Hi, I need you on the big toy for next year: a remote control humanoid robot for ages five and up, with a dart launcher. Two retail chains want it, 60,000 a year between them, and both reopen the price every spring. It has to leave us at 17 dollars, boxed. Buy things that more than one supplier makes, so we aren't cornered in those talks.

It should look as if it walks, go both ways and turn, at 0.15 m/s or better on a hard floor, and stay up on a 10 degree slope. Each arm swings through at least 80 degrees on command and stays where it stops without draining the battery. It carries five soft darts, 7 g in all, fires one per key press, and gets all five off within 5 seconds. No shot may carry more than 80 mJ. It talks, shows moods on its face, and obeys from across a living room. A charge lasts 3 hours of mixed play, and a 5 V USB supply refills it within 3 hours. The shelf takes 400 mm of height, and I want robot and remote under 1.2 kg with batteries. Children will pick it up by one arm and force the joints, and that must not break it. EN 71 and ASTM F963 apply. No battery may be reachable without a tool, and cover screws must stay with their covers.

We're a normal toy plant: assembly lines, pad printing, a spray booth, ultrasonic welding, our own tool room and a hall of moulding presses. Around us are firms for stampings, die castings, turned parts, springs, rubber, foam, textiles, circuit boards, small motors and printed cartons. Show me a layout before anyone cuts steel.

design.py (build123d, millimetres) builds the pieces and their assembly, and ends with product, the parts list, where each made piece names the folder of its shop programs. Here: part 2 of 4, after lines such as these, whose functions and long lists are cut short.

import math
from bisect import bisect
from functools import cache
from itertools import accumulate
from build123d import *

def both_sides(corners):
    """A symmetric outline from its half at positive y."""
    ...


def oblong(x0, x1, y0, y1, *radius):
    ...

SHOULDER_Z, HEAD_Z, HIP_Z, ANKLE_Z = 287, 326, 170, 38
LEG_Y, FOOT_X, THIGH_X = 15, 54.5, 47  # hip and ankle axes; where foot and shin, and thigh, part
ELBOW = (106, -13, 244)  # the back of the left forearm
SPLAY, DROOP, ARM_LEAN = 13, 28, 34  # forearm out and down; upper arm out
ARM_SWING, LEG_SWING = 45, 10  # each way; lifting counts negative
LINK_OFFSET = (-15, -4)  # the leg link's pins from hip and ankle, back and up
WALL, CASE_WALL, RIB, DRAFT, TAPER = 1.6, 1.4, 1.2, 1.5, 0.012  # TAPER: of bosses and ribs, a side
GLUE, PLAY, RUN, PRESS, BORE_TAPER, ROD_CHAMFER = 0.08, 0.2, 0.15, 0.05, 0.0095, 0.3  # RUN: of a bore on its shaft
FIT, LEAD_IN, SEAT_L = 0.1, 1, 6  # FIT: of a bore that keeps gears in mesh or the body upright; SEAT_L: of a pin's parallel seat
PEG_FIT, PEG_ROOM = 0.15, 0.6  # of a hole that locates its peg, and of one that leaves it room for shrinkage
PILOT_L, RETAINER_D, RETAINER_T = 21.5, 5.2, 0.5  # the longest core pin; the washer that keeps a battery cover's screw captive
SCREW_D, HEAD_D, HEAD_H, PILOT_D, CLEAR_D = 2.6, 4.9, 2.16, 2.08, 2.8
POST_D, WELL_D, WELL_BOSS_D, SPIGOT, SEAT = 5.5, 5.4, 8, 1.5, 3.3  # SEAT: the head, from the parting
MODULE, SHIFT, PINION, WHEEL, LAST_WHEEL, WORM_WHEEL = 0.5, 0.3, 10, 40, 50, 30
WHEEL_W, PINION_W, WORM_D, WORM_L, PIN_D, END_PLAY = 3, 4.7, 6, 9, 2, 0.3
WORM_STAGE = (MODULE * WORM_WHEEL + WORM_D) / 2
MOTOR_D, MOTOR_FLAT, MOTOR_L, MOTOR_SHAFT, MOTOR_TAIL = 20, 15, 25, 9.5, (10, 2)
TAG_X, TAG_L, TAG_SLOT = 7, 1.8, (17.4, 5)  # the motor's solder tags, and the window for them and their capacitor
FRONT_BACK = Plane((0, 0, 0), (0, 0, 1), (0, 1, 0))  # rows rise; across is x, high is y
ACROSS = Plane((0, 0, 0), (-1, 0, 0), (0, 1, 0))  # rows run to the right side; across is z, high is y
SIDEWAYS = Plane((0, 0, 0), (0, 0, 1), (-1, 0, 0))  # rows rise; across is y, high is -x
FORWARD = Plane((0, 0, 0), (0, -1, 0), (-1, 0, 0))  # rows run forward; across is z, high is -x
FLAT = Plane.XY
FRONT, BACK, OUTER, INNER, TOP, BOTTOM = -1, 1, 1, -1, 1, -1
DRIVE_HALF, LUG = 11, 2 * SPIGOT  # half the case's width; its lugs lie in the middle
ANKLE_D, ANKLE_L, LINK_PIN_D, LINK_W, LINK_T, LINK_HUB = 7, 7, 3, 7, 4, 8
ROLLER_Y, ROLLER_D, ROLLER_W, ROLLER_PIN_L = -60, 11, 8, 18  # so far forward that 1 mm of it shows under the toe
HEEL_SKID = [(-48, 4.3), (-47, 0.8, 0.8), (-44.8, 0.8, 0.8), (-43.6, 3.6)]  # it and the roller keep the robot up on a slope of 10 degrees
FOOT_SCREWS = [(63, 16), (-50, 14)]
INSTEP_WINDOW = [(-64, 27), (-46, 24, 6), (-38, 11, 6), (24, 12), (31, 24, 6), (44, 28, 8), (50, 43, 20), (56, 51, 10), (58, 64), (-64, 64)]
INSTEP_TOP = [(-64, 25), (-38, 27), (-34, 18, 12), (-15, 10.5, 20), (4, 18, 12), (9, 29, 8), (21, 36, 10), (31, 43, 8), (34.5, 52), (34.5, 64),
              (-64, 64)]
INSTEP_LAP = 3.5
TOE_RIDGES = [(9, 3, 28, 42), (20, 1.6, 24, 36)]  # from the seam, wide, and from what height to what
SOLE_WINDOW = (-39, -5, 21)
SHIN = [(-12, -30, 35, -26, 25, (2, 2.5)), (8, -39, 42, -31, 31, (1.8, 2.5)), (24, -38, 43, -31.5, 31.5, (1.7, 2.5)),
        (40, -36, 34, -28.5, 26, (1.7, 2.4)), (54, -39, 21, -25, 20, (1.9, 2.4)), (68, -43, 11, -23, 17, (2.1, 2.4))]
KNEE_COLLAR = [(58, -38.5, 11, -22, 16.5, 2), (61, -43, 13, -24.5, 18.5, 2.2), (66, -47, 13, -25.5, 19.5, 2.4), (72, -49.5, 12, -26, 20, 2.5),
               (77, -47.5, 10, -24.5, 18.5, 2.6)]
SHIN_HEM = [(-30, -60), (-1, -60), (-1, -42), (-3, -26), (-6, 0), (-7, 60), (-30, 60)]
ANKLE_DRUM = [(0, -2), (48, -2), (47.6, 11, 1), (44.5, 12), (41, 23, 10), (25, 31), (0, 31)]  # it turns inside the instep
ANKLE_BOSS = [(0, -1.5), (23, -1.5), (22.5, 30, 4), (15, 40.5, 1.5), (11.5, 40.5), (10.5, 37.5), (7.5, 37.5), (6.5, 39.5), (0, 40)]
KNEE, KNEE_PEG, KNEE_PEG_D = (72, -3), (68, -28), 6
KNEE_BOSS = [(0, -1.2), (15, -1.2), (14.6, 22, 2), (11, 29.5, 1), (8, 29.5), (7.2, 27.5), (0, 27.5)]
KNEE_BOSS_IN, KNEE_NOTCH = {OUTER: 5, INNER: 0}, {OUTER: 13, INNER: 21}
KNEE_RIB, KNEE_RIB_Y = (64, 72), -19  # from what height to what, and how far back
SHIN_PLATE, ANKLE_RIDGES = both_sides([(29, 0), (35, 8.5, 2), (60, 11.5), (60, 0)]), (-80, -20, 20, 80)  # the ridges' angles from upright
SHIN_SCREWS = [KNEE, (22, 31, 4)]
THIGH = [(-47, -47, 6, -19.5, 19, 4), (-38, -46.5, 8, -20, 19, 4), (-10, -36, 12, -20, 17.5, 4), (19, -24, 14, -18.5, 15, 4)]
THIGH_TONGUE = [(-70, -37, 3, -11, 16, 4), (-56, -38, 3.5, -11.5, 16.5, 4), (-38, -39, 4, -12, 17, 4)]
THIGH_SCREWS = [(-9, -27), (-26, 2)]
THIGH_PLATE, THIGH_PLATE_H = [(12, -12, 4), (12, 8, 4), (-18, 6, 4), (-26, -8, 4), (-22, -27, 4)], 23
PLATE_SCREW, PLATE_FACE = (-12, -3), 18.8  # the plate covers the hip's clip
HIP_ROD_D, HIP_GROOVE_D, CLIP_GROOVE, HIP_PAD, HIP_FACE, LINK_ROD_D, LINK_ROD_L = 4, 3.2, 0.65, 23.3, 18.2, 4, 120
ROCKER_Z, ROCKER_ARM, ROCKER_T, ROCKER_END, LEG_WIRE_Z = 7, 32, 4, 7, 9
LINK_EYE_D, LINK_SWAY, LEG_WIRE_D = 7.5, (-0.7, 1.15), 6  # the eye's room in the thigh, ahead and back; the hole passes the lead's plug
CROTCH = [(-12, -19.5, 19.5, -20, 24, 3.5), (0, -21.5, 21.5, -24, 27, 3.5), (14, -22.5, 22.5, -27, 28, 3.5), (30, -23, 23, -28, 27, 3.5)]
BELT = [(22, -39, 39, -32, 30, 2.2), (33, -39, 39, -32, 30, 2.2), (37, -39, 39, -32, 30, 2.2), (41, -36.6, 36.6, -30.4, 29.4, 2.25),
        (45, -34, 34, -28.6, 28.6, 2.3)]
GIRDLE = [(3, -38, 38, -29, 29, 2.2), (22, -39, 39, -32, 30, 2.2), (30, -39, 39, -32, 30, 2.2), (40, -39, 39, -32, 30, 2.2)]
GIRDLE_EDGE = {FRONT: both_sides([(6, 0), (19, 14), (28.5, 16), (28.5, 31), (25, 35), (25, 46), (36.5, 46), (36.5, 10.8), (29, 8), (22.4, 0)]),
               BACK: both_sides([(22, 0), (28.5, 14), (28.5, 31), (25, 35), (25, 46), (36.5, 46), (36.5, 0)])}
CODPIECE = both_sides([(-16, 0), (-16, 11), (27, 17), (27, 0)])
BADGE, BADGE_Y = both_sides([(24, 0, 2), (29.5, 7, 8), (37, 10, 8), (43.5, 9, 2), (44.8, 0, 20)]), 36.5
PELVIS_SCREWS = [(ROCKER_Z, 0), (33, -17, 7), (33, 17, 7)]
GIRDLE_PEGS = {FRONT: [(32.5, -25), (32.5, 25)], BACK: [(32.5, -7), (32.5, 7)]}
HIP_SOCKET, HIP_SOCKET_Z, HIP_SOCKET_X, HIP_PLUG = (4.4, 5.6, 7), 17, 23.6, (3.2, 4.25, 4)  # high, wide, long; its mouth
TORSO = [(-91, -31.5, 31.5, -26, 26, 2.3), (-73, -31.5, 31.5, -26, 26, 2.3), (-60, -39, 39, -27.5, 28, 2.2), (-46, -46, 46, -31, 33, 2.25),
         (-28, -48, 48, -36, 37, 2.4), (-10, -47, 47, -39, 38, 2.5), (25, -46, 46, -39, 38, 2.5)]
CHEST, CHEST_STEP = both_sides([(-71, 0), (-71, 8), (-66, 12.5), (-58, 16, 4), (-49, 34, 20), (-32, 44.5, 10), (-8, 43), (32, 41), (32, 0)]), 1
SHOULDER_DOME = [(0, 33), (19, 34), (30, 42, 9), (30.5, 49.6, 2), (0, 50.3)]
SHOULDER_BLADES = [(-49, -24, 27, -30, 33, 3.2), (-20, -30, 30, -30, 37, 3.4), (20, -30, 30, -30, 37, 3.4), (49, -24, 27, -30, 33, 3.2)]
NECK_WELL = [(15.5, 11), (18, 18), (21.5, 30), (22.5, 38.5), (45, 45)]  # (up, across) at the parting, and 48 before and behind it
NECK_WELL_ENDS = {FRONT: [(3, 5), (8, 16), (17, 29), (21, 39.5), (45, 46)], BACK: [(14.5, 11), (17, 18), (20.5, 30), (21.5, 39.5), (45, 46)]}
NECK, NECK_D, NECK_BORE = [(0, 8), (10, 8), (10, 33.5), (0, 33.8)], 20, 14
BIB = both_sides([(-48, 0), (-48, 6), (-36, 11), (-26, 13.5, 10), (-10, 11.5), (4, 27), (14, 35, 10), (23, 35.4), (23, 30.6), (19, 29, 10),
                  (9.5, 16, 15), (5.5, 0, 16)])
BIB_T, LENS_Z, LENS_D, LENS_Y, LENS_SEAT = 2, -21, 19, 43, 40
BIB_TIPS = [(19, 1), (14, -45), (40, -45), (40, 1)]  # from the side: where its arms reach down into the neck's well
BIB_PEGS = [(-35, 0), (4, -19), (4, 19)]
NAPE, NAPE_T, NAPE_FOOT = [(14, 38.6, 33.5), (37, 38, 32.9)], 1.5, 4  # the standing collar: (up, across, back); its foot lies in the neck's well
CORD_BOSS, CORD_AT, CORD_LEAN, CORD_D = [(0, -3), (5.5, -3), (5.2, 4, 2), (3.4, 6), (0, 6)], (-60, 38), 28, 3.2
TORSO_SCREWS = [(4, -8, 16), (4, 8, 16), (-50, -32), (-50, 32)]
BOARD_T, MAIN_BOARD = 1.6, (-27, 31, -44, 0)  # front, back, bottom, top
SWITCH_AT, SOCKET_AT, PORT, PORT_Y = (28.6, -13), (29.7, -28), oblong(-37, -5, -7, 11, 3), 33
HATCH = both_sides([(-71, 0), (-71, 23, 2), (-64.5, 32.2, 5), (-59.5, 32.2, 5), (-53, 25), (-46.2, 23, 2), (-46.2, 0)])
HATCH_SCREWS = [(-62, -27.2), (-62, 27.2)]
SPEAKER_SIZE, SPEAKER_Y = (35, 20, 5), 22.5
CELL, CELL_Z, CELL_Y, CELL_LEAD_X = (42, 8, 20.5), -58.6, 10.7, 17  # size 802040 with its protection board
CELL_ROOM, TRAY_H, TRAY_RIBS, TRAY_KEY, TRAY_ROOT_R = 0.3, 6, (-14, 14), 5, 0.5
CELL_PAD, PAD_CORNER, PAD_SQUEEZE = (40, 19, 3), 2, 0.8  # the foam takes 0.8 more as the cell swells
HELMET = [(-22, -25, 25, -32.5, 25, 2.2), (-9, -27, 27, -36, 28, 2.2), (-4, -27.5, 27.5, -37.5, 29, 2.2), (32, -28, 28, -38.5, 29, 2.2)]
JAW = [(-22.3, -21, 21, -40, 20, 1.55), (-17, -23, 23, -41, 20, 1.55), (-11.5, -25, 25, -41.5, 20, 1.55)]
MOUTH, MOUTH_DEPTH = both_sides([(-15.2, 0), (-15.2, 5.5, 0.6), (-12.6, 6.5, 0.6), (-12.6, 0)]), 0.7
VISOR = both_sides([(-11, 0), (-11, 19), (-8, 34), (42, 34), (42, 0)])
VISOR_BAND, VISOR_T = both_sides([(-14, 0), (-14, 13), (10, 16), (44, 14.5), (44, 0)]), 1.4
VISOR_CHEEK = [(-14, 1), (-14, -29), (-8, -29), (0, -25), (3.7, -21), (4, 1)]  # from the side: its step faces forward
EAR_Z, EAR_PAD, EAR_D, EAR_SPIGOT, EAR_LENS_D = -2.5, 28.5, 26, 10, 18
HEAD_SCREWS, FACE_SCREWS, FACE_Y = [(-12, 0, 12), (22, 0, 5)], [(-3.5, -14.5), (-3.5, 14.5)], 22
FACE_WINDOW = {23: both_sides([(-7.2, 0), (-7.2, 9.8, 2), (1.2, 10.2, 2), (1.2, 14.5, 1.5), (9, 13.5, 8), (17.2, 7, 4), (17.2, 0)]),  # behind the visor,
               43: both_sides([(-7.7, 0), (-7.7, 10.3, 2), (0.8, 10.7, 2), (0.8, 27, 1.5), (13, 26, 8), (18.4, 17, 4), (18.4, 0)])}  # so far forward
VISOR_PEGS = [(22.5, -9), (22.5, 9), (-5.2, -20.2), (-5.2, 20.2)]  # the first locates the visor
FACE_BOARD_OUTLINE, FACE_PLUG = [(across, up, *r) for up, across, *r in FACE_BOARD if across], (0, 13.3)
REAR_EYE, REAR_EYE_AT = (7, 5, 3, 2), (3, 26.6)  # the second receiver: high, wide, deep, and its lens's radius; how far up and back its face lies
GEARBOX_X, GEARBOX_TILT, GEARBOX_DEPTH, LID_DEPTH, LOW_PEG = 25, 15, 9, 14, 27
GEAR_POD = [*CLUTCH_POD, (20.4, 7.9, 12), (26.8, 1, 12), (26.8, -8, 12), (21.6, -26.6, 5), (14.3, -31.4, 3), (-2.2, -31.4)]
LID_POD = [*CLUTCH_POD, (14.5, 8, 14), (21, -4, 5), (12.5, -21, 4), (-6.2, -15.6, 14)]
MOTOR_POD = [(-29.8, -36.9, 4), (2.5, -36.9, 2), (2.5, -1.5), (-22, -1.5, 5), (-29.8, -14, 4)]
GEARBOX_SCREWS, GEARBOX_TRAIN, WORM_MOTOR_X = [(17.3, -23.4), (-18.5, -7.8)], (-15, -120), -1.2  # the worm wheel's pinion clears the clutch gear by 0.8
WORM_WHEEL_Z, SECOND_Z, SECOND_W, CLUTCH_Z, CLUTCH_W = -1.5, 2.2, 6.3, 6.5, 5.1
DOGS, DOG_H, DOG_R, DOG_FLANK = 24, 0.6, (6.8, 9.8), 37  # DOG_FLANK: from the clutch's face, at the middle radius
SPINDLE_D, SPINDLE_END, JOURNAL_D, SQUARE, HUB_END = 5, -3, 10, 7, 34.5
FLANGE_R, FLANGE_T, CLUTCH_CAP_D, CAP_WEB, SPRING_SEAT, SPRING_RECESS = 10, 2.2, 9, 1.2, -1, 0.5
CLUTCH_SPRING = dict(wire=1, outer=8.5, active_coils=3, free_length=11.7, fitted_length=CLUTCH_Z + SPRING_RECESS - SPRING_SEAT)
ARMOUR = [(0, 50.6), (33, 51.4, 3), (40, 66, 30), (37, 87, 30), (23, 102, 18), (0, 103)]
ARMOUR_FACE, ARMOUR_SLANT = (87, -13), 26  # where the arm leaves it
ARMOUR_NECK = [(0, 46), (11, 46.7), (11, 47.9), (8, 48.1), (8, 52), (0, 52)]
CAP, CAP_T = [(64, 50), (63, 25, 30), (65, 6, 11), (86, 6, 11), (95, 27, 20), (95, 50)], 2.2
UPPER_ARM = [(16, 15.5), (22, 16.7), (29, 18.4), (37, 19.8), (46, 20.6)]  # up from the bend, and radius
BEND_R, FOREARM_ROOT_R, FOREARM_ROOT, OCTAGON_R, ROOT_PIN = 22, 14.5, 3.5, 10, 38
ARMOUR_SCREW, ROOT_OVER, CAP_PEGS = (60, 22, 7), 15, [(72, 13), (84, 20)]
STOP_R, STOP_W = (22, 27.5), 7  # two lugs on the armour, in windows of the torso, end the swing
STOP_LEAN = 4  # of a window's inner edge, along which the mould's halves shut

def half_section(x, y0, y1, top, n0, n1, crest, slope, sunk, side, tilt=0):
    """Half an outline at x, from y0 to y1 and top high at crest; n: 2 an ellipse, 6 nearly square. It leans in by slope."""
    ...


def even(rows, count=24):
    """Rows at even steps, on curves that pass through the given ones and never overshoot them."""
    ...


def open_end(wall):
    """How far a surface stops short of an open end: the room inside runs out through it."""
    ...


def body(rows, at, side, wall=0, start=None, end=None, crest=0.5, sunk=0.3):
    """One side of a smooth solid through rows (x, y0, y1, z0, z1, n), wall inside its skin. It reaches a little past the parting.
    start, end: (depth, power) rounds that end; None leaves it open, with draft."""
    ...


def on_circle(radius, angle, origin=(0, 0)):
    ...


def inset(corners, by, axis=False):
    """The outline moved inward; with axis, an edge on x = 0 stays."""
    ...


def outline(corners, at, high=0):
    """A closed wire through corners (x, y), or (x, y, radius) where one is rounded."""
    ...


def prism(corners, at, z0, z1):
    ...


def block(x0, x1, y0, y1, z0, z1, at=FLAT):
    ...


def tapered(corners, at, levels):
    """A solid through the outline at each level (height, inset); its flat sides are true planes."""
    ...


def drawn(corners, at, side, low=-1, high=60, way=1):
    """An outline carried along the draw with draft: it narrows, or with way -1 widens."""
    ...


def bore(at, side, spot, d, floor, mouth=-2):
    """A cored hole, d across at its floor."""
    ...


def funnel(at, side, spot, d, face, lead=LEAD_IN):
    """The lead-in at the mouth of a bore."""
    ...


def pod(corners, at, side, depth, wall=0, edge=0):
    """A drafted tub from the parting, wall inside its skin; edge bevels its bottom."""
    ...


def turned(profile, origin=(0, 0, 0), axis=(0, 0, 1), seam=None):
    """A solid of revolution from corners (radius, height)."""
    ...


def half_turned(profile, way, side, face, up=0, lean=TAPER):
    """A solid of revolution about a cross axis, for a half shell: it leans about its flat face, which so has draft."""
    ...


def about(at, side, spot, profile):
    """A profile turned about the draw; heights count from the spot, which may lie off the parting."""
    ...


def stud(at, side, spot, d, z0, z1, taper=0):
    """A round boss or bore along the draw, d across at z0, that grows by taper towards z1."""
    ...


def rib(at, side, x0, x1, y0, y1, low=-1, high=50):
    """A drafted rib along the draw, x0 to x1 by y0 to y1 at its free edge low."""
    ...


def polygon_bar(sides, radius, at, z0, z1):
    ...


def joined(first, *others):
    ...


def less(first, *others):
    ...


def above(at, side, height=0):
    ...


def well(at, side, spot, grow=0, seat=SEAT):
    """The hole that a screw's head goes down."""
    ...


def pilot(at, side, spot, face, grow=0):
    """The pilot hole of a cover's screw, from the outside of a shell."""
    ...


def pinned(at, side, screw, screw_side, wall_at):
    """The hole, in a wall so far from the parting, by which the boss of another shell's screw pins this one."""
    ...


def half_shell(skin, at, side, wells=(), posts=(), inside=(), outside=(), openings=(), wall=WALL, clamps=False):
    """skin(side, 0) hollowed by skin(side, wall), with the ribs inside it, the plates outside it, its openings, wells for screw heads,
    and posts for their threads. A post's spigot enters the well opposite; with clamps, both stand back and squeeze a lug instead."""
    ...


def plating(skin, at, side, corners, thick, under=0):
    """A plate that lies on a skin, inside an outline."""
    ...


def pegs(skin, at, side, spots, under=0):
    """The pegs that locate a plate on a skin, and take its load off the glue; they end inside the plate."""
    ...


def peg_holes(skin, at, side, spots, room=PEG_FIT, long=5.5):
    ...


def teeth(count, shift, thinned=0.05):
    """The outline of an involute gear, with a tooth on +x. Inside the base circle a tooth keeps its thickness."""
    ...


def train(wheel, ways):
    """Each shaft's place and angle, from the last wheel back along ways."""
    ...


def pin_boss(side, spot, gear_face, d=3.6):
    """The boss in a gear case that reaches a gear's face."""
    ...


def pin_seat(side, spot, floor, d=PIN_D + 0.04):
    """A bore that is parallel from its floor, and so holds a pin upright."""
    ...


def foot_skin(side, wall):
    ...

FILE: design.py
def foot_half(side, **screws):
    roller, cheek = (-ROLLER_Y, ROLLER_D / 2), ROLLER_W / 2 + END_PLAY
    roller_rib = rib(FORWARD, side, roller[0] - 0.3, roller[0] + 1.5, roller[1], FOOT_SCREWS[0][1], cheek + 0.1, 45)
    cuts = [(Face(outline(oblong(45, 80, low, high), FORWARD, side * out)) & foot_skin(side, 0.05), wide) for out, wide, low, high in TOE_RIDGES]
    ridges = [Solid.extrude(cut.faces()[0], FORWARD.z_dir * side * wide) for cut, wide in cuts]  # open toward the side
    with BuildPart() as part:
        add(half_shell(foot_skin, FORWARD, side, inside=[stud(FORWARD, side, roller, 5, cheek, 45, TAPER), roller_rib], clamps=True, **screws))
        add([*(ridge.cut(foot_skin(side, 0.8)) for ridge in ridges),
             stud(FORWARD, side, roller, 4.8, cheek, ROLLER_PIN_L / 2 + 1.4, -TAPER), drawn(HEEL_SKID, FORWARD, side, 0, 9)])
        add([bore(FORWARD, side, roller, PIN_D + 0.04, ROLLER_PIN_L / 2 + 0.1), drawn(INSTEP_WINDOW, FORWARD, side),
             drawn(oblong(*SOLE_WINDOW[:2], -1, 8), FORWARD, side, high=SOLE_WINDOW[2]),
             drawn(oblong(roller[0] - ROLLER_D / 2 - 0.6, roller[0] + ROLLER_D / 2 + 0.6, -1, 10.5), FORWARD, side, high=cheek - 0.05)],
            mode=Mode.SUBTRACT)
    return part.part


@cache
def make_right_foot_outer():
    return foot_half(OUTER, posts=FOOT_SCREWS)


@cache
def make_right_foot_inner():
    return foot_half(INNER, wells=FOOT_SCREWS)


@cache
def make_right_instep():
    """The right half of either foot's upper; its edge is lapped into the foot."""
    with BuildPart() as part:
        add(foot_skin(OUTER, WALL + GLUE) & drawn(inset(INSTEP_WINDOW, -INSTEP_LAP), FORWARD, OUTER, 0))
        add(foot_skin(OUTER, 2 * WALL - 0.2), mode=Mode.SUBTRACT)
        add(drawn(INSTEP_TOP, FORWARD, OUTER, way=-1), mode=Mode.SUBTRACT)
    return part.part


# ---- Shin
def across_leg(profile, side, wall, spot=(0, 0), shift=0):
    """A round boss on the side of the leg, wall inside its skin."""
    _, (r, _), *rest = inset(profile, wall, axis=True)
    foot = profile[0][1] + shift - wall / 4
    return turned([(0, foot), (r, foot), *rest], SIDEWAYS.from_local_coords((*spot, -side * shift)), SIDEWAYS.z_dir * side, (0, 0.6, -1))


@cache
def shin_skin(side, wall):
    drum = across_leg(ANKLE_DRUM, side, wall) & tapered(oblong(-29, 27, -80, 12), SIDEWAYS, [(-3 * side, 1.15 * wall), (33 * side, 17 + 1.15 * wall)])
    return joined(body(SHIN, SIDEWAYS, side, wall, crest=0.58), drum, across_leg(ANKLE_BOSS, side, wall),
                  body(KNEE_COLLAR, SIDEWAYS, side, wall, sunk=0.6), across_leg(KNEE_BOSS, side, wall, KNEE, KNEE_BOSS_IN[side]))


def shin_openings(side):
    """The hem, which spares the ankle boss, and the notch in the knee's barrel that the thigh enters."""
    hem = drawn(SHIN_HEM, SIDEWAYS, side).cut(stud(SIDEWAYS, side, (0, 0), 46.6, 24, 70, TAPER))
    return [hem, drawn(oblong(KNEE_COLLAR[-1][0] - 0.8, 95, -30, 4.8), SIDEWAYS, side, high=KNEE_NOTCH[side])]


def shin_half(side, ribs=(), **screws):
    inside = [stud(SIDEWAYS, side, (0, 0), ANKLE_D + 3.4, DRIVE_HALF + END_PLAY, 45, TAPER),
              stud(SIDEWAYS, side, KNEE_PEG, KNEE_PEG_D, 0.2, 40, TAPER), *ribs]
    ridge = drawn(oblong(16, 22, -0.5, 0.5), SIDEWAYS, side, 28, 42)
    plate = body(SHIN, SIDEWAYS, side, -1, crest=0.58) & prism(SHIN_PLATE, FRONT_BACK, -60, -20)
    ridges = [across_leg(ANKLE_BOSS, side, -0.4) & ridge.rotate(Axis.X, angle) for angle in ANKLE_RIDGES]
    pivot = joined(stud(SIDEWAYS, side, (0, 0), ANKLE_D + FIT - 0.01, DRIVE_HALF + ANKLE_L + END_PLAY, 0, TAPER),
                   bore(SIDEWAYS, side, (0, 0), ANKLE_D - 0.5, 36.2), funnel(SIDEWAYS, -side, (0, 0), ANKLE_D + 0.27, -DRIVE_HALF - END_PLAY, 0.4))
    with BuildPart() as part:
        add(half_shell(shin_skin, SIDEWAYS, side, inside=inside, outside=[plate, *ridges], **screws))
        add([*shin_openings(side), pivot, bore(SIDEWAYS, side, KNEE_PEG, 3.2, 11)], mode=Mode.SUBTRACT)
    return part.part


@cache
def make_right_shin_outer():
    """Its rib meets the thigh's tongue, so that the shin can't slide along the knee's pegs."""
    tongue = THIGH_X + THIGH_TONGUE[1][4] - FOOT_X
    return shin_half(OUTER, [rib(SIDEWAYS, OUTER, *KNEE_RIB, KNEE_RIB_Y - RIB / 2, KNEE_RIB_Y + RIB / 2, tongue)], posts=SHIN_SCREWS)


@cache
def make_right_shin_inner():
    return shin_half(INNER, wells=SHIN_SCREWS)


# ---- Thigh
@cache
def thigh_skin(side, wall):
    return body(THIGH, SIDEWAYS, side, wall, (5, 1), (13, 0.6)).fuse(body(THIGH_TONGUE, SIDEWAYS, side, wall, sunk=0.6))


def thigh_half(side, face, knee_d, inside=(), **screws):
    drop = HIP_Z - ANKLE_Z
    with BuildPart() as part:
        add(half_shell(thigh_skin, SIDEWAYS, side, inside=[stud(SIDEWAYS, side, (0, 0), HIP_ROD_D + 3, 0.2, 30, TAPER), *inside], **screws))
        add(stud(SIDEWAYS, side, (0, 0), HIP_ROD_D + 3, face, 15, TAPER))
        add([bore(SIDEWAYS, side, (0, 0), HIP_ROD_D + FIT, face + 0.1), funnel(SIDEWAYS, side, (0, 0), HIP_ROD_D + FIT, face, 0.4),
             *(bore(SIDEWAYS, side, (up - drop, back), d + PLAY, 20) for (up, back), d in ((KNEE, knee_d), (KNEE_PEG, KNEE_PEG_D + 0.25)))],
            mode=Mode.SUBTRACT)
    return part.part


@cache
def make_right_thigh_outer():
    back, up = LINK_OFFSET
    rod_stop = rib(SIDEWAYS, OUTER, up - 3.5, up + 3.5, back - RIB / 2, back + RIB / 2, LINK_ROD_L / 2 + END_PLAY - THIGH_X)
    post = stud(SIDEWAYS, OUTER, PLATE_SCREW, POST_D, PLATE_FACE - 8.7, 30, TAPER)
    # They keep the link's eye within reach of the rod's point as the leg is pushed on
    cheeks = [rib(SIDEWAYS, OUTER, up - 5, up + 5, *sorted((back + sway + way * (LINK_EYE_D / 2 + 0.1), back + sway + way * (LINK_EYE_D / 2 + 0.1 + RIB))), 3)
              for way, sway in zip((-1, 1), LINK_SWAY)]
    with BuildPart() as part:
        add(thigh_half(OUTER, HIP_FACE, POST_D + 0.3, [rod_stop, post, *cheeks], posts=THIGH_SCREWS))
        add(stud(SIDEWAYS, OUTER, PLATE_SCREW, POST_D, PLATE_FACE, 16, TAPER))
        add(pilot(SIDEWAYS, OUTER, PLATE_SCREW, PLATE_FACE), mode=Mode.SUBTRACT)
    return part.part


@cache
def make_right_thigh_inner():
    (back, up), ball, r = LINK_OFFSET, ROCKER_END / 2 + PLAY, LINK_ROD_D / 2
    window = oblong(ROCKER_Z - ball, ROCKER_Z + ball, -LEG_Y - ROCKER_T - 2.7, -LEG_Y + 2.2)
    slot = oblong(up - r - 2.65, up + r + 2.8, back - r - 1.1, back + r + 1.3, r + 0.5)  # the link's rod swings in it, and its ends stop the leg
    sleeves = [tapered(hole, SIDEWAYS, [(-deep, -RIB), (-25, -RIB - 0.2)]) for hole, deep in ((window, 12.5), (slot, 13.5))]
    with BuildPart() as part:
        add(thigh_half(INNER, THIGH_X - HIP_PAD - PLAY, WELL_BOSS_D + 0.3, sleeves, wells=THIGH_SCREWS))
        add([*(drawn(inset(hole, -0.2), SIDEWAYS, INNER, high=25) for hole in (window, slot)), bore(SIDEWAYS, INNER, (LEG_WIRE_Z, 0), LEG_WIRE_D, 25, 5)],
            mode=Mode.SUBTRACT)
    return part.part


@cache
def thigh_plate_skin(side, wall):
    return pod(THIGH_PLATE, SIDEWAYS, side, THIGH_PLATE_H, wall, 2)


@cache
def make_right_thigh_plate():
    with BuildPart() as part:
        add(thigh_plate_skin(OUTER, 0) & above(SIDEWAYS, OUTER, 5))
        add(thigh_plate_skin(OUTER, CASE_WALL), mode=Mode.SUBTRACT)
        add(thigh_skin(OUTER, -GLUE), mode=Mode.SUBTRACT)
        add(stud(SIDEWAYS, OUTER, PLATE_SCREW, WELL_BOSS_D, PLATE_FACE, THIGH_PLATE_H - 0.5, TAPER))
        add(well(SIDEWAYS, OUTER, PLATE_SCREW, seat=PLATE_FACE + WALL), mode=Mode.SUBTRACT)
        add(stud(SIDEWAYS, OUTER, PLATE_SCREW, CLEAR_D, PLATE_FACE - 1, THIGH_PLATE_H), mode=Mode.SUBTRACT)
    return part.part


HIP_CLIP = THIGH_X + HIP_FACE + 0.1
HIP_ROD_HALF = HIP_CLIP + 2.2


def make_hip_rod():
    r, groove = HIP_ROD_D / 2, HIP_GROOVE_D / 2
    with BuildPart() as part:
        add(turned([(0, 0), (r, 0), (r, HIP_CLIP), (groove, HIP_CLIP), (groove, HIP_CLIP + CLIP_GROOVE), (r, HIP_CLIP + CLIP_GROOVE),
                    (r, HIP_ROD_HALF - ROD_CHAMFER), (r - ROD_CHAMFER, HIP_ROD_HALF), (0, HIP_ROD_HALF)]))
        mirror(about=Plane.XY)
    return part.part


def make_link_rod():
    with BuildPart() as part:
        Cylinder(LINK_ROD_D / 2, LINK_ROD_L)
        chamfer(part.edges().filter_by(GeomType.CIRCLE), LEAD_IN)
    return part.part


def make_rocker():
    """Its ball ends sit in the thighs, so that the body can't sway over its feet."""
    with BuildPart() as part:
        with BuildSketch():
            Polygon(*both_sides([(ROCKER_ARM, 2), (28, 2.2), (16, 4.1), (3, 7), (-3, 7), (-16, 4.1), (-28, 2.2), (-ROCKER_ARM, 2)]), align=None)
        extrude(amount=ROCKER_T / 2, both=True)
        with Locations((-ROCKER_ARM, 0), (ROCKER_ARM, 0)):
            Sphere(ROCKER_END / 2)
        Box(3 * ROCKER_ARM, ROCKER_ARM, ROCKER_T, mode=Mode.INTERSECT)
        Hole(POST_D / 2 + 0.14)
    return part.part


# ---- Pelvis
@cache
def crotch_skin(side, wall):
    return body(CROTCH, FRONT_BACK, side, wall, (7, 0.5))


@cache
def girdle_skin(side, wall):
    return body(GIRDLE, FRONT_BACK, side, wall)


@cache
def pelvis_skin(side, wall):
    skin = crotch_skin(side, wall).fuse(body(BELT, FRONT_BACK, side, wall, (6, 1), sunk=0.6))
    return skin.fuse(pod(BADGE, FRONT_BACK, side, BADGE_Y, wall, 1.5)) if side == FRONT else skin


def cross_hole(d, up, reach=60):
    """A hole from side to side."""
    return stud(SIDEWAYS, OUTER, (up, 0), d, -reach, reach)


def rocker_slots(grow=0):
    return [drawn(inset(oblong(ROCKER_Z - 6, ROCKER_Z + 6, way * 21 - 5, way * 21 + 5), -grow), FRONT_BACK, FRONT, high=ROCKER_T + 0.5 + grow)
            for way in (-1, 1)]


def hip_hole(way):
    return stud(SIDEWAYS, -way, (0, LEG_Y), HIP_ROD_D + FIT, 0, 50)


def socket_notches(grow=0):
    high, wide, _ = HIP_SOCKET
    return [drawn(inset(oblong(HIP_SOCKET_Z - high / 2, HIP_SOCKET_Z + high / 2, way * 22 - 4, way * 22 + 4), -0.15 - grow), FRONT_BACK, BACK,
                  high=wide + 0.1 + grow) for way in (-1, 1)]


def rocker_web(side, low):
    """It props the rocker's pivot on the floor of the pelvis, close beside the rocker."""
    return rib(FRONT_BACK, side, -20, ROCKER_Z, -RIB / 2, RIB / 2, low)


def make_hip_socket():
    """Its mouth faces +z and holds the plug by friction; its flanges grip the wall of the pelvis."""
    (high, wide, long), (plug_high, plug_wide, plug_long) = HIP_SOCKET, HIP_PLUG
    with BuildPart() as part:
        Box(high, wide, long, align=(Align.CENTER, Align.CENTER, Align.MAX))
        with Locations((0, 0, 0), (0, 0, -3)):
            Box(high + 2, wide, 0.8, align=(Align.CENTER, Align.CENTER, Align.MAX))
        Box(plug_high - PRESS, plug_wide, 2 * (plug_long - 0.5), mode=Mode.SUBTRACT)
    return part.part


def make_hip_plug():
    with BuildPart() as part:
        Box(*HIP_PLUG, align=(Align.CENTER, Align.CENTER, Align.MAX))
    return part.part


def make_pelvis_front():
    wings = rib(FRONT_BACK, FRONT, ROCKER_Z - RIB / 2, ROCKER_Z + RIB / 2, -5.5, 5.5, ROCKER_T + PLAY)  # ahead of the rocker
    with BuildPart() as part:
        add(half_shell(pelvis_skin, FRONT_BACK, FRONT, posts=PELVIS_SCREWS, inside=[wings, rocker_web(FRONT, ROCKER_T + PLAY)]))
        add((crotch_skin(FRONT, -1.2) & drawn(CODPIECE, FRONT_BACK, FRONT, 0)).cut(crotch_skin(FRONT, 0.8)) & block(-5, 30, -20, 20, -40, -12,
                FRONT_BACK))
        add([tapered(BADGE, FRONT_BACK, [(0.5 - BADGE_Y, 4.5), (-1 - BADGE_Y, 3.5)]), cross_hole(LINK_ROD_D + FIT, LINK_OFFSET[1]),
             *rocker_slots(), *peg_holes(girdle_skin(FRONT, 0), FRONT_BACK, FRONT, GIRDLE_PEGS[FRONT])], mode=Mode.SUBTRACT)
    return part.part


def make_pelvis_back():
    with BuildPart() as part:
        add(half_shell(pelvis_skin, FRONT_BACK, BACK, wells=PELVIS_SCREWS, inside=[rocker_web(BACK, LINK_ROD_D / 2 + 0.5)]))
        add(drawn(oblong(-1.8, 4.5, -HIP_PAD - PLAY, HIP_PAD + PLAY), FRONT_BACK, BACK, 0, LEG_Y + 4).cut(crotch_skin(BACK, 0.8)))
        add([cross_hole(LINK_ROD_D + FIT, LINK_OFFSET[1]), hip_hole(-1), hip_hole(1), *socket_notches()], mode=Mode.SUBTRACT)
        add(peg_holes(girdle_skin(BACK, 0), FRONT_BACK, BACK, GIRDLE_PEGS[BACK]), mode=Mode.SUBTRACT)
    return part.part


def girdle(side):
    with BuildPart() as part:
        add(plating(girdle_skin, FRONT_BACK, side, GIRDLE_EDGE[side], WALL))
        add(pegs(girdle_skin, FRONT_BACK, side, GIRDLE_PEGS[side]))
    return part.part


def make_girdle_front():
    return girdle(FRONT)


def make_girdle_back():
    with BuildPart() as part:
        add(girdle(BACK))
        for up, across, _ in PELVIS_SCREWS[1:]:  # a driver reaches the screws
            add(drawn(oblong(up - 3.2, up + 10, across - 3.2, across + 3.2, 3), FRONT_BACK, BACK, 20, 40, -1), mode=Mode.SUBTRACT)
    return part.part


# ---- Torso
@cache
def trunk_skin(side, wall):
    return body(TORSO, FRONT_BACK, side, wall, end=(28, 0.45))


def neck_well(side, wall):
    lower = lambda corners: both_sides([(up - 1.2 * wall, across + wall * (0.3 + 0.7 * (across > 35))) for up, across in corners])
    return Solid.make_loft([outline(lower(NECK_WELL), FRONT_BACK, -2 * side), outline(lower(NECK_WELL_ENDS[side]), FRONT_BACK, 48 * side)],
                           ruled=True)


def cord_boss(way):
    """Where the cord leaves the waist, and its direction."""
    down, out = on_circle(1, CORD_LEAN)[::-1]
    return Vector(way * CORD_AT[1], 0, CORD_AT[0]), Vector(way * out, 0, -down)


@cache
def torso_skin(side, wall):
    away = (0, -side, 0)
    skin = trunk_skin(side, wall)
    if side == BACK:
        skin = skin.fuse(body(SHOULDER_BLADES, ACROSS, side, wall, (8, 0.6), (8, 0.6), sunk=0.6)).cut(drawn(inset(PORT, -wall), FRONT_BACK, BACK,
                PORT_Y - wall, 45, -1))
    elif wall == 0:
        skin = skin.fuse(trunk_skin(side, -CHEST_STEP) & drawn(CHEST, FRONT_BACK, side))
    skin = skin.fuse(*(half_turned(inset(SHOULDER_DOME, wall, True), way, side, SHOULDER_DOME[-1][1]) for way in (-1, 1)),
                     *(turned(inset(CORD_BOSS, wall, True), *cord_boss(way), away) for way in (-1, 1) if wall < 1))
    return skin.cut(neck_well(side, wall)).fuse(turned(inset(NECK, wall, True), seam=away))


def cord_hole(way):
    return turned([(0, -6), (CORD_D / 2 + 0.3, -6), (CORD_D / 2 + 0.3, 8), (0, 8)], *cord_boss(way))


def stop_windows(way, grow=0):
    (near, far), half = (STOP_R[0] - grow, STOP_R[1] + grow), STOP_W / 2 + 0.05 + grow
    face = [on_circle(math.hypot(r, half), ARM_SWING + math.degrees(math.atan2(half, r))) for r in (near - 0.5, far + 5)]
    foot = face[0][0] - face[0][1] * math.tan(math.radians(STOP_LEAN))
    window = prism(both_sides([(foot, 0), *face, (far + 8, 0)]), SIDEWAYS, way * 47, way * 53) & stud(SIDEWAYS, way, (0, 0), 2 * far + 1.2, 46, 54)
    return [window, window.rotate(Axis.X, 180)]

def torso_half(side, inside, openings, **screws):
    front, back, bottom, top = MAIN_BOARD
    edge = back if side == BACK else -front
    tray, lid = GEARBOX_X - GEARBOX_DEPTH - 0.45, GEARBOX_X + LID_DEPTH + 0.45
    # For the gearboxes' pegs and journals
    seats = [(-LOW_PEG, 5.5, tray, tray - RIB), (0, 11, lid, lid + RIB), *[(0, 5.5, tray, tray - RIB)] * (side == FRONT)]
    cradles = [rib(FRONT_BACK, side, up - half, up + half, *sorted((way * near, way * far))) for way in (-1, 1) for up, half, near, far in seats]
    guides = [rib(FRONT_BACK, side, up, up + RIB, -2.2, 2.2, edge - 2.5) for up in (bottom - RIB - 0.15, top + 0.15)]
    guides += [rib(FRONT_BACK, side, up, up + RIB, -3.5, 3.5, edge - 2.5) for up in (bottom + 3, top - 4)]
    slot = drawn(oblong(bottom + 1, top - 1, -BOARD_T / 2 - 0.15, BOARD_T / 2 + 0.15), FRONT_BACK, side, edge - 4, edge + 0.1)
    bearings = [cross_hole(5.15, up, reach=tray + 0.5).cut(cross_hole(9, up, reach=tray - 3)) for up in (0, -LOW_PEG)]
    bearings += [stud(SIDEWAYS, way, (0, 0), d, x0, x1) for way in (-1, 1) for d, x0, x1 in ((15.15, lid - 1, lid + 3), (16.3, 47, 52))]
    pins = [pinned(FRONT_BACK, side, (up + height - SHOULDER_Z, *rest), BACK, wall_at)
            for height, spots, wall_at in ((HIP_Z, PELVIS_SCREWS[1:], 23), (HEAD_Z, HEAD_SCREWS[:1], NECK_D / 2)) for up, *rest in spots]
    holes = [*bearings, *pins, stud(FLAT, TOP, (0, 0), NECK_BORE, 31.8, 36), cord_hole(-1), cord_hole(1), *openings]
    shell = half_shell(torso_skin, FRONT_BACK, side, inside=[*cradles, *(guide.cut(slot) for guide in guides), *inside], openings=holes, **screws)
    return shell.cut(*stop_windows(-1), *stop_windows(1))


def make_torso_front():
    lamp_boss = stud(FRONT_BACK, FRONT, (LENS_Z, 0), 5.5, LENS_Y - 8.5, 45, TAPER)
    tray = CELL_Y - CELL[1] / 2 - RIB
    cradle = [rib(FRONT_BACK, FRONT, CELL_Z - 9, CELL_Z + 9, x - 0.55, x + 0.55, 0) for x in TRAY_RIBS]
    holes = [bore(FRONT_BACK, FRONT, (LENS_Z, 0), 3.05, 42, 30), *peg_holes(trunk_skin(FRONT, -CHEST_STEP), FRONT_BACK, FRONT, BIB_PEGS)]
    with BuildPart() as part:
        add(torso_half(FRONT, [lamp_boss, *cradle], holes, posts=[*TORSO_SCREWS, *((*spot, RETAINER_T) for spot in HATCH_SCREWS)]))
        add([tapered(oblong(CELL_Z - 9, CELL_Z + 9, x - 0.55, x + 0.55), FRONT_BACK, [(0, 0), (tray, 0.05)]).fuse(
             prism(oblong(CELL_Z - TRAY_KEY / 2, CELL_Z + TRAY_KEY / 2, x - 0.5, x + 0.5), FRONT_BACK, tray, tray + RIB - 0.3))
             for x in TRAY_RIBS])  # the cell's tray lies on these, keyed by their tongues
    return part.part


def make_cell_tray():
    """The cell lies on its flat floor; x runs up, y across, z to the back."""
    wide, _, high = (size / 2 + CELL_ROOM for size in CELL)
    with BuildPart() as part:
        add(tapered(oblong(-high - 1, high + 1, -wide - 1, wide + 1, 1.8), FLAT, [(-RIB, 0), (TRAY_H, -0.07)]))
        add(tapered(oblong(-high, high, -wide, wide, 0.8), FLAT, [(0, 0), (TRAY_H + 1, -0.07)]), mode=Mode.SUBTRACT)
        for level, radius in ((0, TRAY_ROOT_R), (-RIB, TRAY_ROOT_R + 1)):
            fillet(part.edges().filter_by_position(Axis.Z, level - 0.01, level + 0.01), radius)
        add([block(-TRAY_KEY / 2 - 0.1, TRAY_KEY / 2 + 0.1, x - 0.6, x + 0.6, -2, 1) for x in TRAY_RIBS], mode=Mode.SUBTRACT)
        add(drawn(oblong(high - 1, high + 2, CELL_LEAD_X - 3.5, CELL_LEAD_X + 3.5), FLAT, TOP, 1.5, TRAY_H + 1, -1), mode=Mode.SUBTRACT)  # for the leads
    return part.part


def make_cell_pad():
    with BuildPart() as part:
        with BuildSketch():
            RectangleRounded(*CELL_PAD[:2], PAD_CORNER)
        extrude(amount=CELL_PAD[2])
    return part.part


def make_torso_back():
    openings = [drawn(inset(HATCH, -0.2), FRONT_BACK, BACK, 6, 40),
                drawn(oblong(SWITCH_AT[1] - 3, SWITCH_AT[1] + 3, 1.2, 4.2), FRONT_BACK, BACK, 31, 35),
                drawn(oblong(SOCKET_AT[1] - 4.1, SOCKET_AT[1] + 4.1, 0.5, 3.7), FRONT_BACK, BACK, 31.2, 35)]
    with BuildPart() as part:
        add(torso_half(BACK, [], openings, wells=TORSO_SCREWS))
    return part.part


def speaker_outline(grow):
    wide, high, _ = SPEAKER_SIZE
    return inset(oblong(CELL_Z - high / 2, CELL_Z + high / 2, -wide / 2, wide / 2, high / 2 - 1), -grow)


def make_hatch():
    """It carries the speaker, whose seat holds the cell in through a foam pad; the board's lower plugs lie just above it."""
    rim = CELL_Y + CELL[1] / 2 + CELL_PAD[2] - PAD_SQUEEZE
    seat = less(tapered(speaker_outline(RIB), FRONT_BACK, [(rim, 0), (40, -0.5)]),
                tapered(speaker_outline(0.1), FRONT_BACK, [(rim - 1, -0.15), (SPEAKER_Y, 0)]),
                tapered(speaker_outline(-0.7), FRONT_BACK, [(rim, 0), (41, 0.5)]),
                drawn(oblong(CELL_Z, CELL_Z + 13, 7.5, 11.5), FRONT_BACK, BACK, rim - 1, 20))
    slots = [drawn(oblong(CELL_Z - 6.9 + 4 * k, CELL_Z - 5.1 + 4 * k, -wide, wide, 0.8), FRONT_BACK, BACK, 23, 40)
             for k, wide in enumerate((10, 14, 14, 10))]
    with BuildPart() as part:
        add(half_shell(trunk_skin, FRONT_BACK, BACK, wells=HATCH_SCREWS, inside=[seat], openings=slots))
        add(drawn(HATCH, FRONT_BACK, BACK, -1, 40), mode=Mode.INTERSECT)
    return part.part


def bib_bed(gap):
    """What the breastplate lies on: the chest, and under the tips of its arms the neck's well."""
    return trunk_skin(FRONT, -CHEST_STEP - gap).cut(neck_well(FRONT, -gap) & prism(BIB_TIPS, SIDEWAYS, -40, 40))


def make_bib():
    lens = (LENS_Z, 0)
    with BuildPart() as part:
        add(trunk_skin(FRONT, -CHEST_STEP - BIB_T) & drawn(BIB, FRONT_BACK, FRONT, 0))
        add(turned([(0, 30), (12.5, 30), (12, LENS_Y - 1.5), (10.8, LENS_Y), (0, LENS_Y)], (0, 0, LENS_Z), (0, -1, 0)))
        add(bib_bed(GLUE), mode=Mode.SUBTRACT)
        ledge = block(LENS_Z - LENS_D, LENS_Z + 2, -LENS_D, LENS_D, -LENS_SEAT, -30, FRONT_BACK).cut(stud(FRONT_BACK, FRONT, lens, LENS_D - 3, 25, 45))
        add(stud(FRONT_BACK, FRONT, lens, LENS_D, 35, 50, TAPER).cut(ledge), mode=Mode.SUBTRACT)
        add(pegs(trunk_skin, FRONT_BACK, FRONT, BIB_PEGS, CHEST_STEP))
    return part.part


def lens(d):
    """A shallow lens with a raised eye, on a skirt."""
    r = d / 2
    with BuildPart() as part:
        add(turned([(r, 0), (r, 2.2, 0.8), (0.58 * r, 3.3), (0.5 * r, 2.9), (0.3 * r, 3.9, 3), (0, 4), (0, 2.4), (0.5 * r, 1.6), (r - 1.4, 0.9),
                    (r - 1.3, 0)]))
    return part.part


def make_chest_lens():
    return lens(LENS_D)


def nape_wall(grow, way):
    rings = [Wire([Edge.make_ellipse(across + grow - way * 0.012 * (up - NAPE[0][0]), back + grow - way * 0.012 * (up - NAPE[0][0]),
                                     Plane.XY.offset(up + (k - 0.5) * (way < 0)))])
             for k, (up, across, back) in enumerate([NAPE[0], (NAPE[1][0], *NAPE[0][1:])])]
    return Solid.make_loft(rings, ruled=True)


def make_nape():
    with BuildPart() as part:
        add(nape_wall(0, 1))
        add(nape_wall(-NAPE_T - 0.3, -1), mode=Mode.SUBTRACT)
        add(nape_wall(-0.5, 1).cut(nape_wall(-NAPE_T - NAPE_FOOT, -1)).cut(neck_well(BACK, -GLUE - 1.2)))
        add(prism([(24.5, 0.3), (27, 1), (35, 16, 8), (36, 40), (10, 40), (10, 0.1)], SIDEWAYS, -45, 45), mode=Mode.INTERSECT)
        add(neck_well(BACK, -GLUE), mode=Mode.INTERSECT)
        notch = HEAD_Z + HEAD_SCREWS[0][0] - SHOULDER_Z - 3  # a driver reaches the helmet's screw
        add(prism([(notch, -3, 2.8), (notch, 3, 2.8), (45, 3.5), (45, -3.5)], FRONT_BACK, 20, 45), mode=Mode.SUBTRACT)
    return part.part


def make_speaker():
    wide, high, thick = SPEAKER_SIZE
    with BuildPart() as part:
        with BuildSketch():
            RectangleRounded(wide, high, high / 2 - 1)
        extrude(amount=2)
        add(stud(FLAT, TOP, (0, 0), 13, 0, thick))
    return part.part


def make_cell():
    with BuildPart() as part:
        Box(*CELL)
        fillet(part.edges().filter_by(Axis.X), 1.5)
    return part.part


def make_lamp(d=3):
    """A leaded LED, on its flange."""
    high = 5.16 if d == 3 else 8.6
    with BuildPart() as part:
        add(turned([(0, 0), (d / 2 + 0.4, 0), (d / 2 + 0.4, 1), (d / 2, 1), (d / 2, high, d / 2), (0, high)]))
        with Locations((-1.27, 0, -2), (1.27, 0, -2)):
            Cylinder(0.25, 4)
    return part.part


def make_slide_switch():
    with BuildPart() as part:
        add(block(-2.2, 2.2, -4.3, 4.3, 0, 4))
    return part.part


def make_switch_slider():
    with BuildPart() as part:
        add(block(2.25, 6.7, 0, 2, 0.9, 2.9))
    return part.part


def make_usb_socket():
    with BuildPart() as part:  # micro-USB B
        add(block(-2.5, 3, -3.75, 3.75, 0, 2.5))
        add(block(-0.5, 3, -3.45, 3.45, 0.3, 2.2), mode=Mode.SUBTRACT)
    return part.part


def make_board(corners, holes=()):
    with BuildPart() as part:
        extrude(Face(outline(corners, FLAT)), BOARD_T, dir=(0, 0, 1))
        for spot, d in holes:
            with Locations(spot):
                Hole(d / 2)
    return part.part


def make_main_board():
    return make_board(oblong(*MAIN_BOARD, 1), [((SWITCH_AT[0], SWITCH_AT[1] + way * 4.1), 1.5) for way in (-1, 1)])


# ---- Head
@cache
def skull_skin(side, wall):
    return body(HELMET, FRONT_BACK, side, wall, (9, 1), (32, 1))


def ear_stud(way, d, x0, x1):
    return stud(SIDEWAYS, way, (EAR_Z, 0), d, x0, x1)


@cache
def helmet_skin(side, wall):
    pad = inset([(0, 15), (EAR_D / 2 - 0.5, 15), (EAR_D / 2 - 0.5, EAR_PAD), (0, EAR_PAD)], wall, True)
    skin = joined(skull_skin(side, wall), *(half_turned(pad, way, side, EAR_PAD, EAR_Z) for way in (-1, 1)))
    return skin.fuse(body(JAW, FRONT_BACK, side, wall, (3.2, 1), (3.2, 1), sunk=0.6)) if side == FRONT else skin


def helmet_half(side, **features):
    holes = [stud(FLAT, BOTTOM, (0, 0), NECK_D + 2 * PLAY, 17.5, 25), *(ear_stud(way, EAR_SPIGOT + 0.1, 24, 30) for way in (-1, 1))]
    return half_shell(helmet_skin, FRONT_BACK, side, openings=holes, **features)


def mouth(grow=0):
    return drawn(inset(MOUTH, -grow), FRONT_BACK, FRONT, 34, 45, -1).cut(helmet_skin(FRONT, MOUTH_DEPTH + grow))


def face_window(grow=0):
    """It flares, so that the face and the receiver are seen from the sides."""
    return Solid.make_loft([outline(inset(corners, -grow), FRONT_BACK, FRONT * ahead) for ahead, corners in FACE_WINDOW.items()], ruled=True)


def make_helmet_front():
    behind_mouth = drawn(inset(MOUTH, -0.6), FRONT_BACK, FRONT, 32.5, 45, -1)
    skull = (skull_skin(FRONT, 0), FRONT_BACK, FRONT)
    with BuildPart() as part:
        add(helmet_half(FRONT, posts=HEAD_SCREWS,
                        inside=[behind_mouth, *(stud(FRONT_BACK, FRONT, spot, POST_D, FACE_Y, 40, TAPER) for spot in FACE_SCREWS)]))
        add([*(stud(FRONT_BACK, FRONT, spot, PILOT_D, FACE_Y - 0.5, FACE_Y + 7.4, -BORE_TAPER) for spot in FACE_SCREWS),
             face_window(), mouth(), *peg_holes(*skull, VISOR_PEGS[:1]), *peg_holes(*skull, VISOR_PEGS[1:], PEG_ROOM, 7.5)], mode=Mode.SUBTRACT)
    return part.part


def make_helmet_back():
    """The second receiver sits in its pocket, and looks out of its flared window."""
    (high, wide, _, r), (up, face) = REAR_EYE, REAR_EYE_AT
    pocket = lambda grow: (up - high / 2 - grow, up + high / 2 + grow, -wide / 2 - grow, wide / 2 + grow)
    window = [(0, face - 1), (r + 0.2, face - 1), (r + 0.22, face + 0.8), (r + 3.2, face + 3.8), (0, face + 3.8)]
    with BuildPart() as part:
        add(helmet_half(BACK, wells=HEAD_SCREWS, inside=[rib(FRONT_BACK, BACK, *pocket(FIT + RIB), face - 2)]))
        add([drawn(oblong(*pocket(FIT)), FRONT_BACK, BACK, face - 4, face), about(FRONT_BACK, BACK, (up, 0), window)], mode=Mode.SUBTRACT)
    return part.part


def make_visor():
    raised = [drawn(VISOR_BAND, FRONT_BACK, FRONT), prism(VISOR_CHEEK, SIDEWAYS, -36, 36)]
    with BuildPart() as part:
        add(skull_skin(FRONT, -VISOR_T))
        for region in raised:
            add(skull_skin(FRONT, -VISOR_T - 1.1) & region)
        add(drawn(VISOR, FRONT_BACK, FRONT, 0), mode=Mode.INTERSECT)
        add(skull_skin(FRONT, -GLUE), mode=Mode.SUBTRACT)
        add([ear_stud(way, EAR_D + 0.4, 15, 40) for way in (-1, 1)], mode=Mode.SUBTRACT)
        add(pegs(skull_skin, FRONT_BACK, FRONT, VISOR_PEGS))
    return part.part


def make_ear_bezel():
    r, s, seat = EAR_D / 2, EAR_SPIGOT / 2, EAR_LENS_D / 2
    with BuildPart() as part:
        add(turned([(s - 1.2, -2.5), (s, -2.5), (s, 0), (r, 0), (r - 0.3, 3, 1.5), (r - 2.6, 5), (seat + 0.05, 5), (seat + 0.05, 3.4),
                    (seat - 1.2, 3.4), (seat - 1.3, 1.4), (s - 1.1, 1.4)]))
    return part.part


def make_ear_lens():
    return lens(EAR_LENS_D)


def make_rear_receiver():
    """Its domed lens faces +z."""
    high, wide, deep, r = REAR_EYE
    with BuildPart() as part:
        Box(high, wide, deep, align=(Align.CENTER, Align.CENTER, Align.MAX))
        Sphere(r)
    return part.part


def make_face_board():
    return make_board(FACE_BOARD_OUTLINE, [((across, up), CLEAR_D) for up, across in FACE_SCREWS])


# ---- Shoulder gearbox
GEARBOX_SHAFTS = train(LAST_WHEEL, GEARBOX_TRAIN)
WORM_AT = (GEARBOX_SHAFTS[2][0][0], GEARBOX_SHAFTS[2][0][1] - WORM_STAGE)
GEARBOX_PEGS = [(0, 0), on_circle(LOW_PEG, -90 - GEARBOX_TILT)]
FLANGE_Z = CLUTCH_Z + WHEEL_W + DOG_H


@cache
def gearbox_skin(side, wall):
    case = pod(GEAR_POD, FLAT, side, GEARBOX_DEPTH, wall, 1.5 if side == TOP else 3.6).fuse(pod(MOTOR_POD, FLAT, side, GEARBOX_DEPTH, wall, 2.5))
    return case.fuse(pod(inset(LID_POD, 0.05), FLAT, side, LID_DEPTH, wall, 0.8)) if side == TOP else case


def gearbox_half(side, faces, extra=(), **screws):
    (_, _), (second, _), (first, _) = GEARBOX_SHAFTS
    y, depth = WORM_AT[1], LID_DEPTH if side == TOP else GEARBOX_DEPTH
    seat = [rib(FLAT, side, WORM_MOTOR_X + 0.1, WORM_MOTOR_X + 1.1, y - 12, y + 5, high=16),
            rib(FLAT, side, -21, -5, y + MOTOR_D / 2 + 0.1, y + MOTOR_D / 2 + 1.1, high=16)]
    bosses = [pin_boss(side, spot, face) for spot, face in zip((second, first), faces)]
    shell = half_shell(gearbox_skin, FLAT, side, inside=[*seat, *bosses, *extra], wall=CASE_WALL, **screws)
    return shell.cut(*(pin_seat(side, spot, depth - CASE_WALL) for spot in (second, first)),
                     stud(SIDEWAYS, INNER, (0, y), 6.1, WORM_MOTOR_X - 1, 0), stud(SIDEWAYS, OUTER, (0, y - TAG_X), 3, 26.7, 32))


def make_gearbox_case():
    second = GEARBOX_SHAFTS[1][0]
    floor, mouth = GEARBOX_DEPTH - CASE_WALL, -SPINDLE_END
    bearing = stud(FLAT, BOTTOM, (0, 0), CLUTCH_CAP_D + 2 * RIB, mouth, 10, TAPER)  # the hub's inner bearing
    with BuildPart() as part:
        add(gearbox_half(BOTTOM, (SECOND_Z, WORM_WHEEL_Z), [bearing], posts=GEARBOX_SCREWS))
        add(pin_boss(BOTTOM, second, SECOND_Z) & above(FLAT, TOP, -1))
        add([pin_seat(BOTTOM, second, floor), funnel(FLAT, TOP, (0, 0), CLUTCH_CAP_D + PLAY, -mouth, 0.3),
             stud(FLAT, BOTTOM, (0, 0), CLUTCH_CAP_D + PLAY, mouth - 1, floor, -BORE_TAPER)], mode=Mode.SUBTRACT)
        add([turned([(1.3, 2.2), (2.5, 2.2), (2.5, -0.5), (1.2, -0.5)], (*spot, -GEARBOX_DEPTH), (0, 0, -1)) for spot in GEARBOX_PEGS])
    return part.part


def make_gearbox_lid():
    with BuildPart() as part:
        add(gearbox_half(TOP, (SECOND_Z + WHEEL_W + SECOND_W, WORM_WHEEL_Z + WHEEL_W + PINION_W), wells=GEARBOX_SCREWS))
        add(stud(FLAT, TOP, (0, 0), 15, LID_DEPTH - 0.5, LID_DEPTH + 2.8))
        add(stud(FLAT, TOP, (0, 0), JOURNAL_D + PLAY, FLANGE_Z + FLANGE_T, LID_DEPTH + 3, -BORE_TAPER), mode=Mode.SUBTRACT)
    return part.part


def dogs(base, way, angle):
    """One side of the overload clutch: a ring of V teeth, so that the arm drops into the next notch after a click.
    Their flanks are helical, and so bear over their whole length as they ride up."""
    run = DOG_H / math.tan(math.radians(DOG_FLANK)) / sum(DOG_R)
    section = lambda r, half, slope: Wire.make_polygon([(r, -half - slope, base), (r, half + slope, base), (r, half - slope, base + way * DOG_H),
                                                        (r, slope - half, base + way * DOG_H)])
    tooth = Solid.make_loft([section(r, r * math.tan(math.pi / 2 / DOGS) - 0.02, r * run) for r in DOG_R], ruled=True)
    return [tooth.rotate(Axis.Z, angle + 360 * k / DOGS) for k in range(DOGS)]


def make_clutch_gear():
    """Greased, it clicks over at 0.31 to 0.48 N m, sliding friction at teeth and spindle included, and then falls into the next notch."""
    with BuildPart() as part:
        extrude(teeth(LAST_WHEEL, -SHIFT), CLUTCH_W)
        add(stud(FLAT, TOP, (0, 0), 2 * (FLANGE_R + 0.3), WHEEL_W, CLUTCH_W + 1, TAPER), mode=Mode.SUBTRACT)
        add(stud(FLAT, TOP, (0, 0), CLUTCH_SPRING["outer"] + 0.3, -1, SPRING_RECESS), mode=Mode.SUBTRACT)
        add(dogs(WHEEL_W, 1, 0))
        Hole((SPINDLE_D + FIT) / 2)
    return part.part


def make_shoulder_hub():
    s, j, top = SPINDLE_D / 2, JOURNAL_D / 2, FLANGE_Z + FLANGE_T
    with BuildPart() as part:
        add(turned([(0, SPINDLE_END), (s - 0.13, SPINDLE_END), (s, FLANGE_Z), (FLANGE_R, FLANGE_Z), (FLANGE_R, top), (j, top), (j - 0.06, 18.5),
                    (0, 18.5)]))
        add(dogs(FLANGE_Z, -1, 180 / DOGS))
        add(drawn([on_circle(SQUARE / math.sqrt(2) - 0.02, 90 * k - GEARBOX_TILT) for k in range(4)], FLAT, TOP, 18.5, HUB_END))
        add(stud(FLAT, TOP, (0, 0), 3.9, top - 0.3, HUB_END, TAPER), mode=Mode.SUBTRACT)
        add(stud(FLAT, TOP, (0, 0), PILOT_D, SPINDLE_END, FLANGE_Z - 0.5, -BORE_TAPER), mode=Mode.SUBTRACT)
    return part.part


def make_clutch_cap():
    """Screwed on the hub's spindle, it seats the spring and is the hub's inner journal."""
    r, socket, head, end = CLUTCH_CAP_D / 2, SPINDLE_D / 2 - 0.05, SPINDLE_END - CAP_WEB, CASE_WALL + END_PLAY - GEARBOX_DEPTH
    with BuildPart() as part:
        add(turned([(r + 0.02, SPRING_SEAT), (r - 0.04, end + 0.3), (r - 0.34, end), (WELL_D / 2 + 0.04, end), (WELL_D / 2, head), (CLEAR_D / 2, head),
                    (CLEAR_D / 2, SPINDLE_END), (socket, SPINDLE_END), (socket + 0.03, SPRING_SEAT - 0.3), (socket + 0.33, SPRING_SEAT)]))
    return part.part


def make_ring(outer, inner, length):
    with BuildPart() as part:
        with BuildSketch():
            Circle(outer / 2)
            Circle(inner / 2, mode=Mode.SUBTRACT)
        extrude(amount=length)
    return part.part


def make_spring(wire, outer, fitted_length, **_):
    return make_ring(outer, outer - 2 * wire, fitted_length)


# ---- Right shoulder armour and upper arm; the left ones are their mirror images
ARM_WAY = Vector(0, -1, 0).rotate(Axis.X, DROOP).rotate(Axis.Z, -SPLAY)
ARM_UP = Vector(0, 0, 1).rotate(Axis.Y, ARM_LEAN)
BEND_BEHIND = ELBOW[1] / ARM_WAY.Y
ARM_BEND = Vector(-ELBOW[0], ELBOW[1], ELBOW[2] - SHOULDER_Z) - ARM_WAY * BEND_BEHIND
UPPER_ARM_PLANE = Plane(ARM_BEND, ARM_WAY, ARM_WAY.cross(ARM_UP))
BEND_ANGLE = ARM_WAY.get_angle(ARM_UP)
ARMOUR_SCREWS = [(-(ARM_BEND + ARM_UP * ROOT_PIN).X, (ARM_BEND + ARM_UP * ROOT_PIN).Z, ROOT_OVER), ARMOUR_SCREW]
UPPER_ARM_SCREWS = [on_circle(3, BEND_ANGLE / 2), on_circle(24, BEND_ANGLE)]


@cache
def ball_skin(side, wall):
    return half_turned(inset(ARMOUR, wall, True), -1, side, ARMOUR[0][1], lean=-TAPER)


@cache
def armour_skin(side, wall):
    out, down = on_circle(1, ARMOUR_SLANT)
    face = turned([(0, -90), (70, -90), (70, -5 - wall), (0, 2 - wall)], (-ARMOUR_FACE[0], 0, ARMOUR_FACE[1]), (-out, 0, -down), (0, -side, 0))
    return ball_skin(side, wall) & face


def arm_mouth(grow=0):
    return turned([(0, 5), (15.5, 5), *((r + 0.3 + grow, up) for up, r in UPPER_ARM), (0, UPPER_ARM[-1][0])], ARM_BEND, ARM_UP)


def hub_socket(grow=0):
    return polygon_bar(4, (SQUARE + 0.1 + grow) / math.sqrt(2), SIDEWAYS, 45, 61)


def armour_half(side, **screws):
    neck = turned(ARMOUR_NECK, axis=(-1, 0, 0), seam=(0, -side, 0))
    end, r = UPPER_ARM[-1]
    # It lies across the upper arm's rim, so that the arm can't swing out about the boss that pins it
    arm_stop = rib(Plane(ARM_BEND, ARM_UP, ACROSS.z_dir), side, end, 2 * end, WALL - r - RIB / 2, WALL - r + RIB / 2)
    with BuildPart() as part:
        add(half_shell(armour_skin, ACROSS, side, inside=[rib(ACROSS, side, 56.5, 56.5 + RIB, -7.5, 7.5), arm_stop], outside=[neck], **screws))
        add([drawn(oblong(47.7, 52, *sorted(way * r for r in STOP_R)), ACROSS, side, 0, STOP_W / 2) for way in (-1, 1)])
        add([hub_socket(), arm_mouth().cut(armour_skin(side, WALL + 0.8)), *peg_holes(ball_skin(side, 0), ACROSS, side, CAP_PEGS)], mode=Mode.SUBTRACT)
    return part.part


@cache
def make_right_armour_front():
    return armour_half(FRONT, posts=ARMOUR_SCREWS)


@cache
def make_right_armour_back():
    return armour_half(BACK, wells=ARMOUR_SCREWS)


@cache
def make_right_cap():
    """The front half of the right shoulder's cap, and the back half of the left one's."""
    with BuildPart() as part:
        add(plating(ball_skin, ACROSS, FRONT, CAP, CAP_T))
        add(pegs(ball_skin, ACROSS, FRONT, CAP_PEGS))
    return part.part


@cache
def upper_arm_skin(side, wall):
    top, root = on_circle(UPPER_ARM[-1][0] - open_end(wall), BEND_ANGLE), (BEND_BEHIND + FOREARM_ROOT - wall, 0)
    path = Wire.make_polygon([top, (0, 0), root], close=False)
    path = path.fillet_2d(BEND_R, [path.vertices().sort_by_distance((0, 0, 0))[0]])
    rows = [(UPPER_ARM[-1][0] - far, r) for far, r in UPPER_ARM[::-1]] + [(path.length - 10, FOREARM_ROOT_R), (path.length, FOREARM_ROOT_R)]
    rings = []
    for run, r in even(rows, 20):
        share = min(run / path.length, 1)
        rings.append(Plane(path @ share, path % share, (0, 0, 1)) * half_section(0, wall - r, r - wall, r - wall, 2, 2, 0.5, 0.02, 0.3 + wall / 4,
                side, TAPER * (1 - 2 * share)))
    return Solid.make_loft(rings)
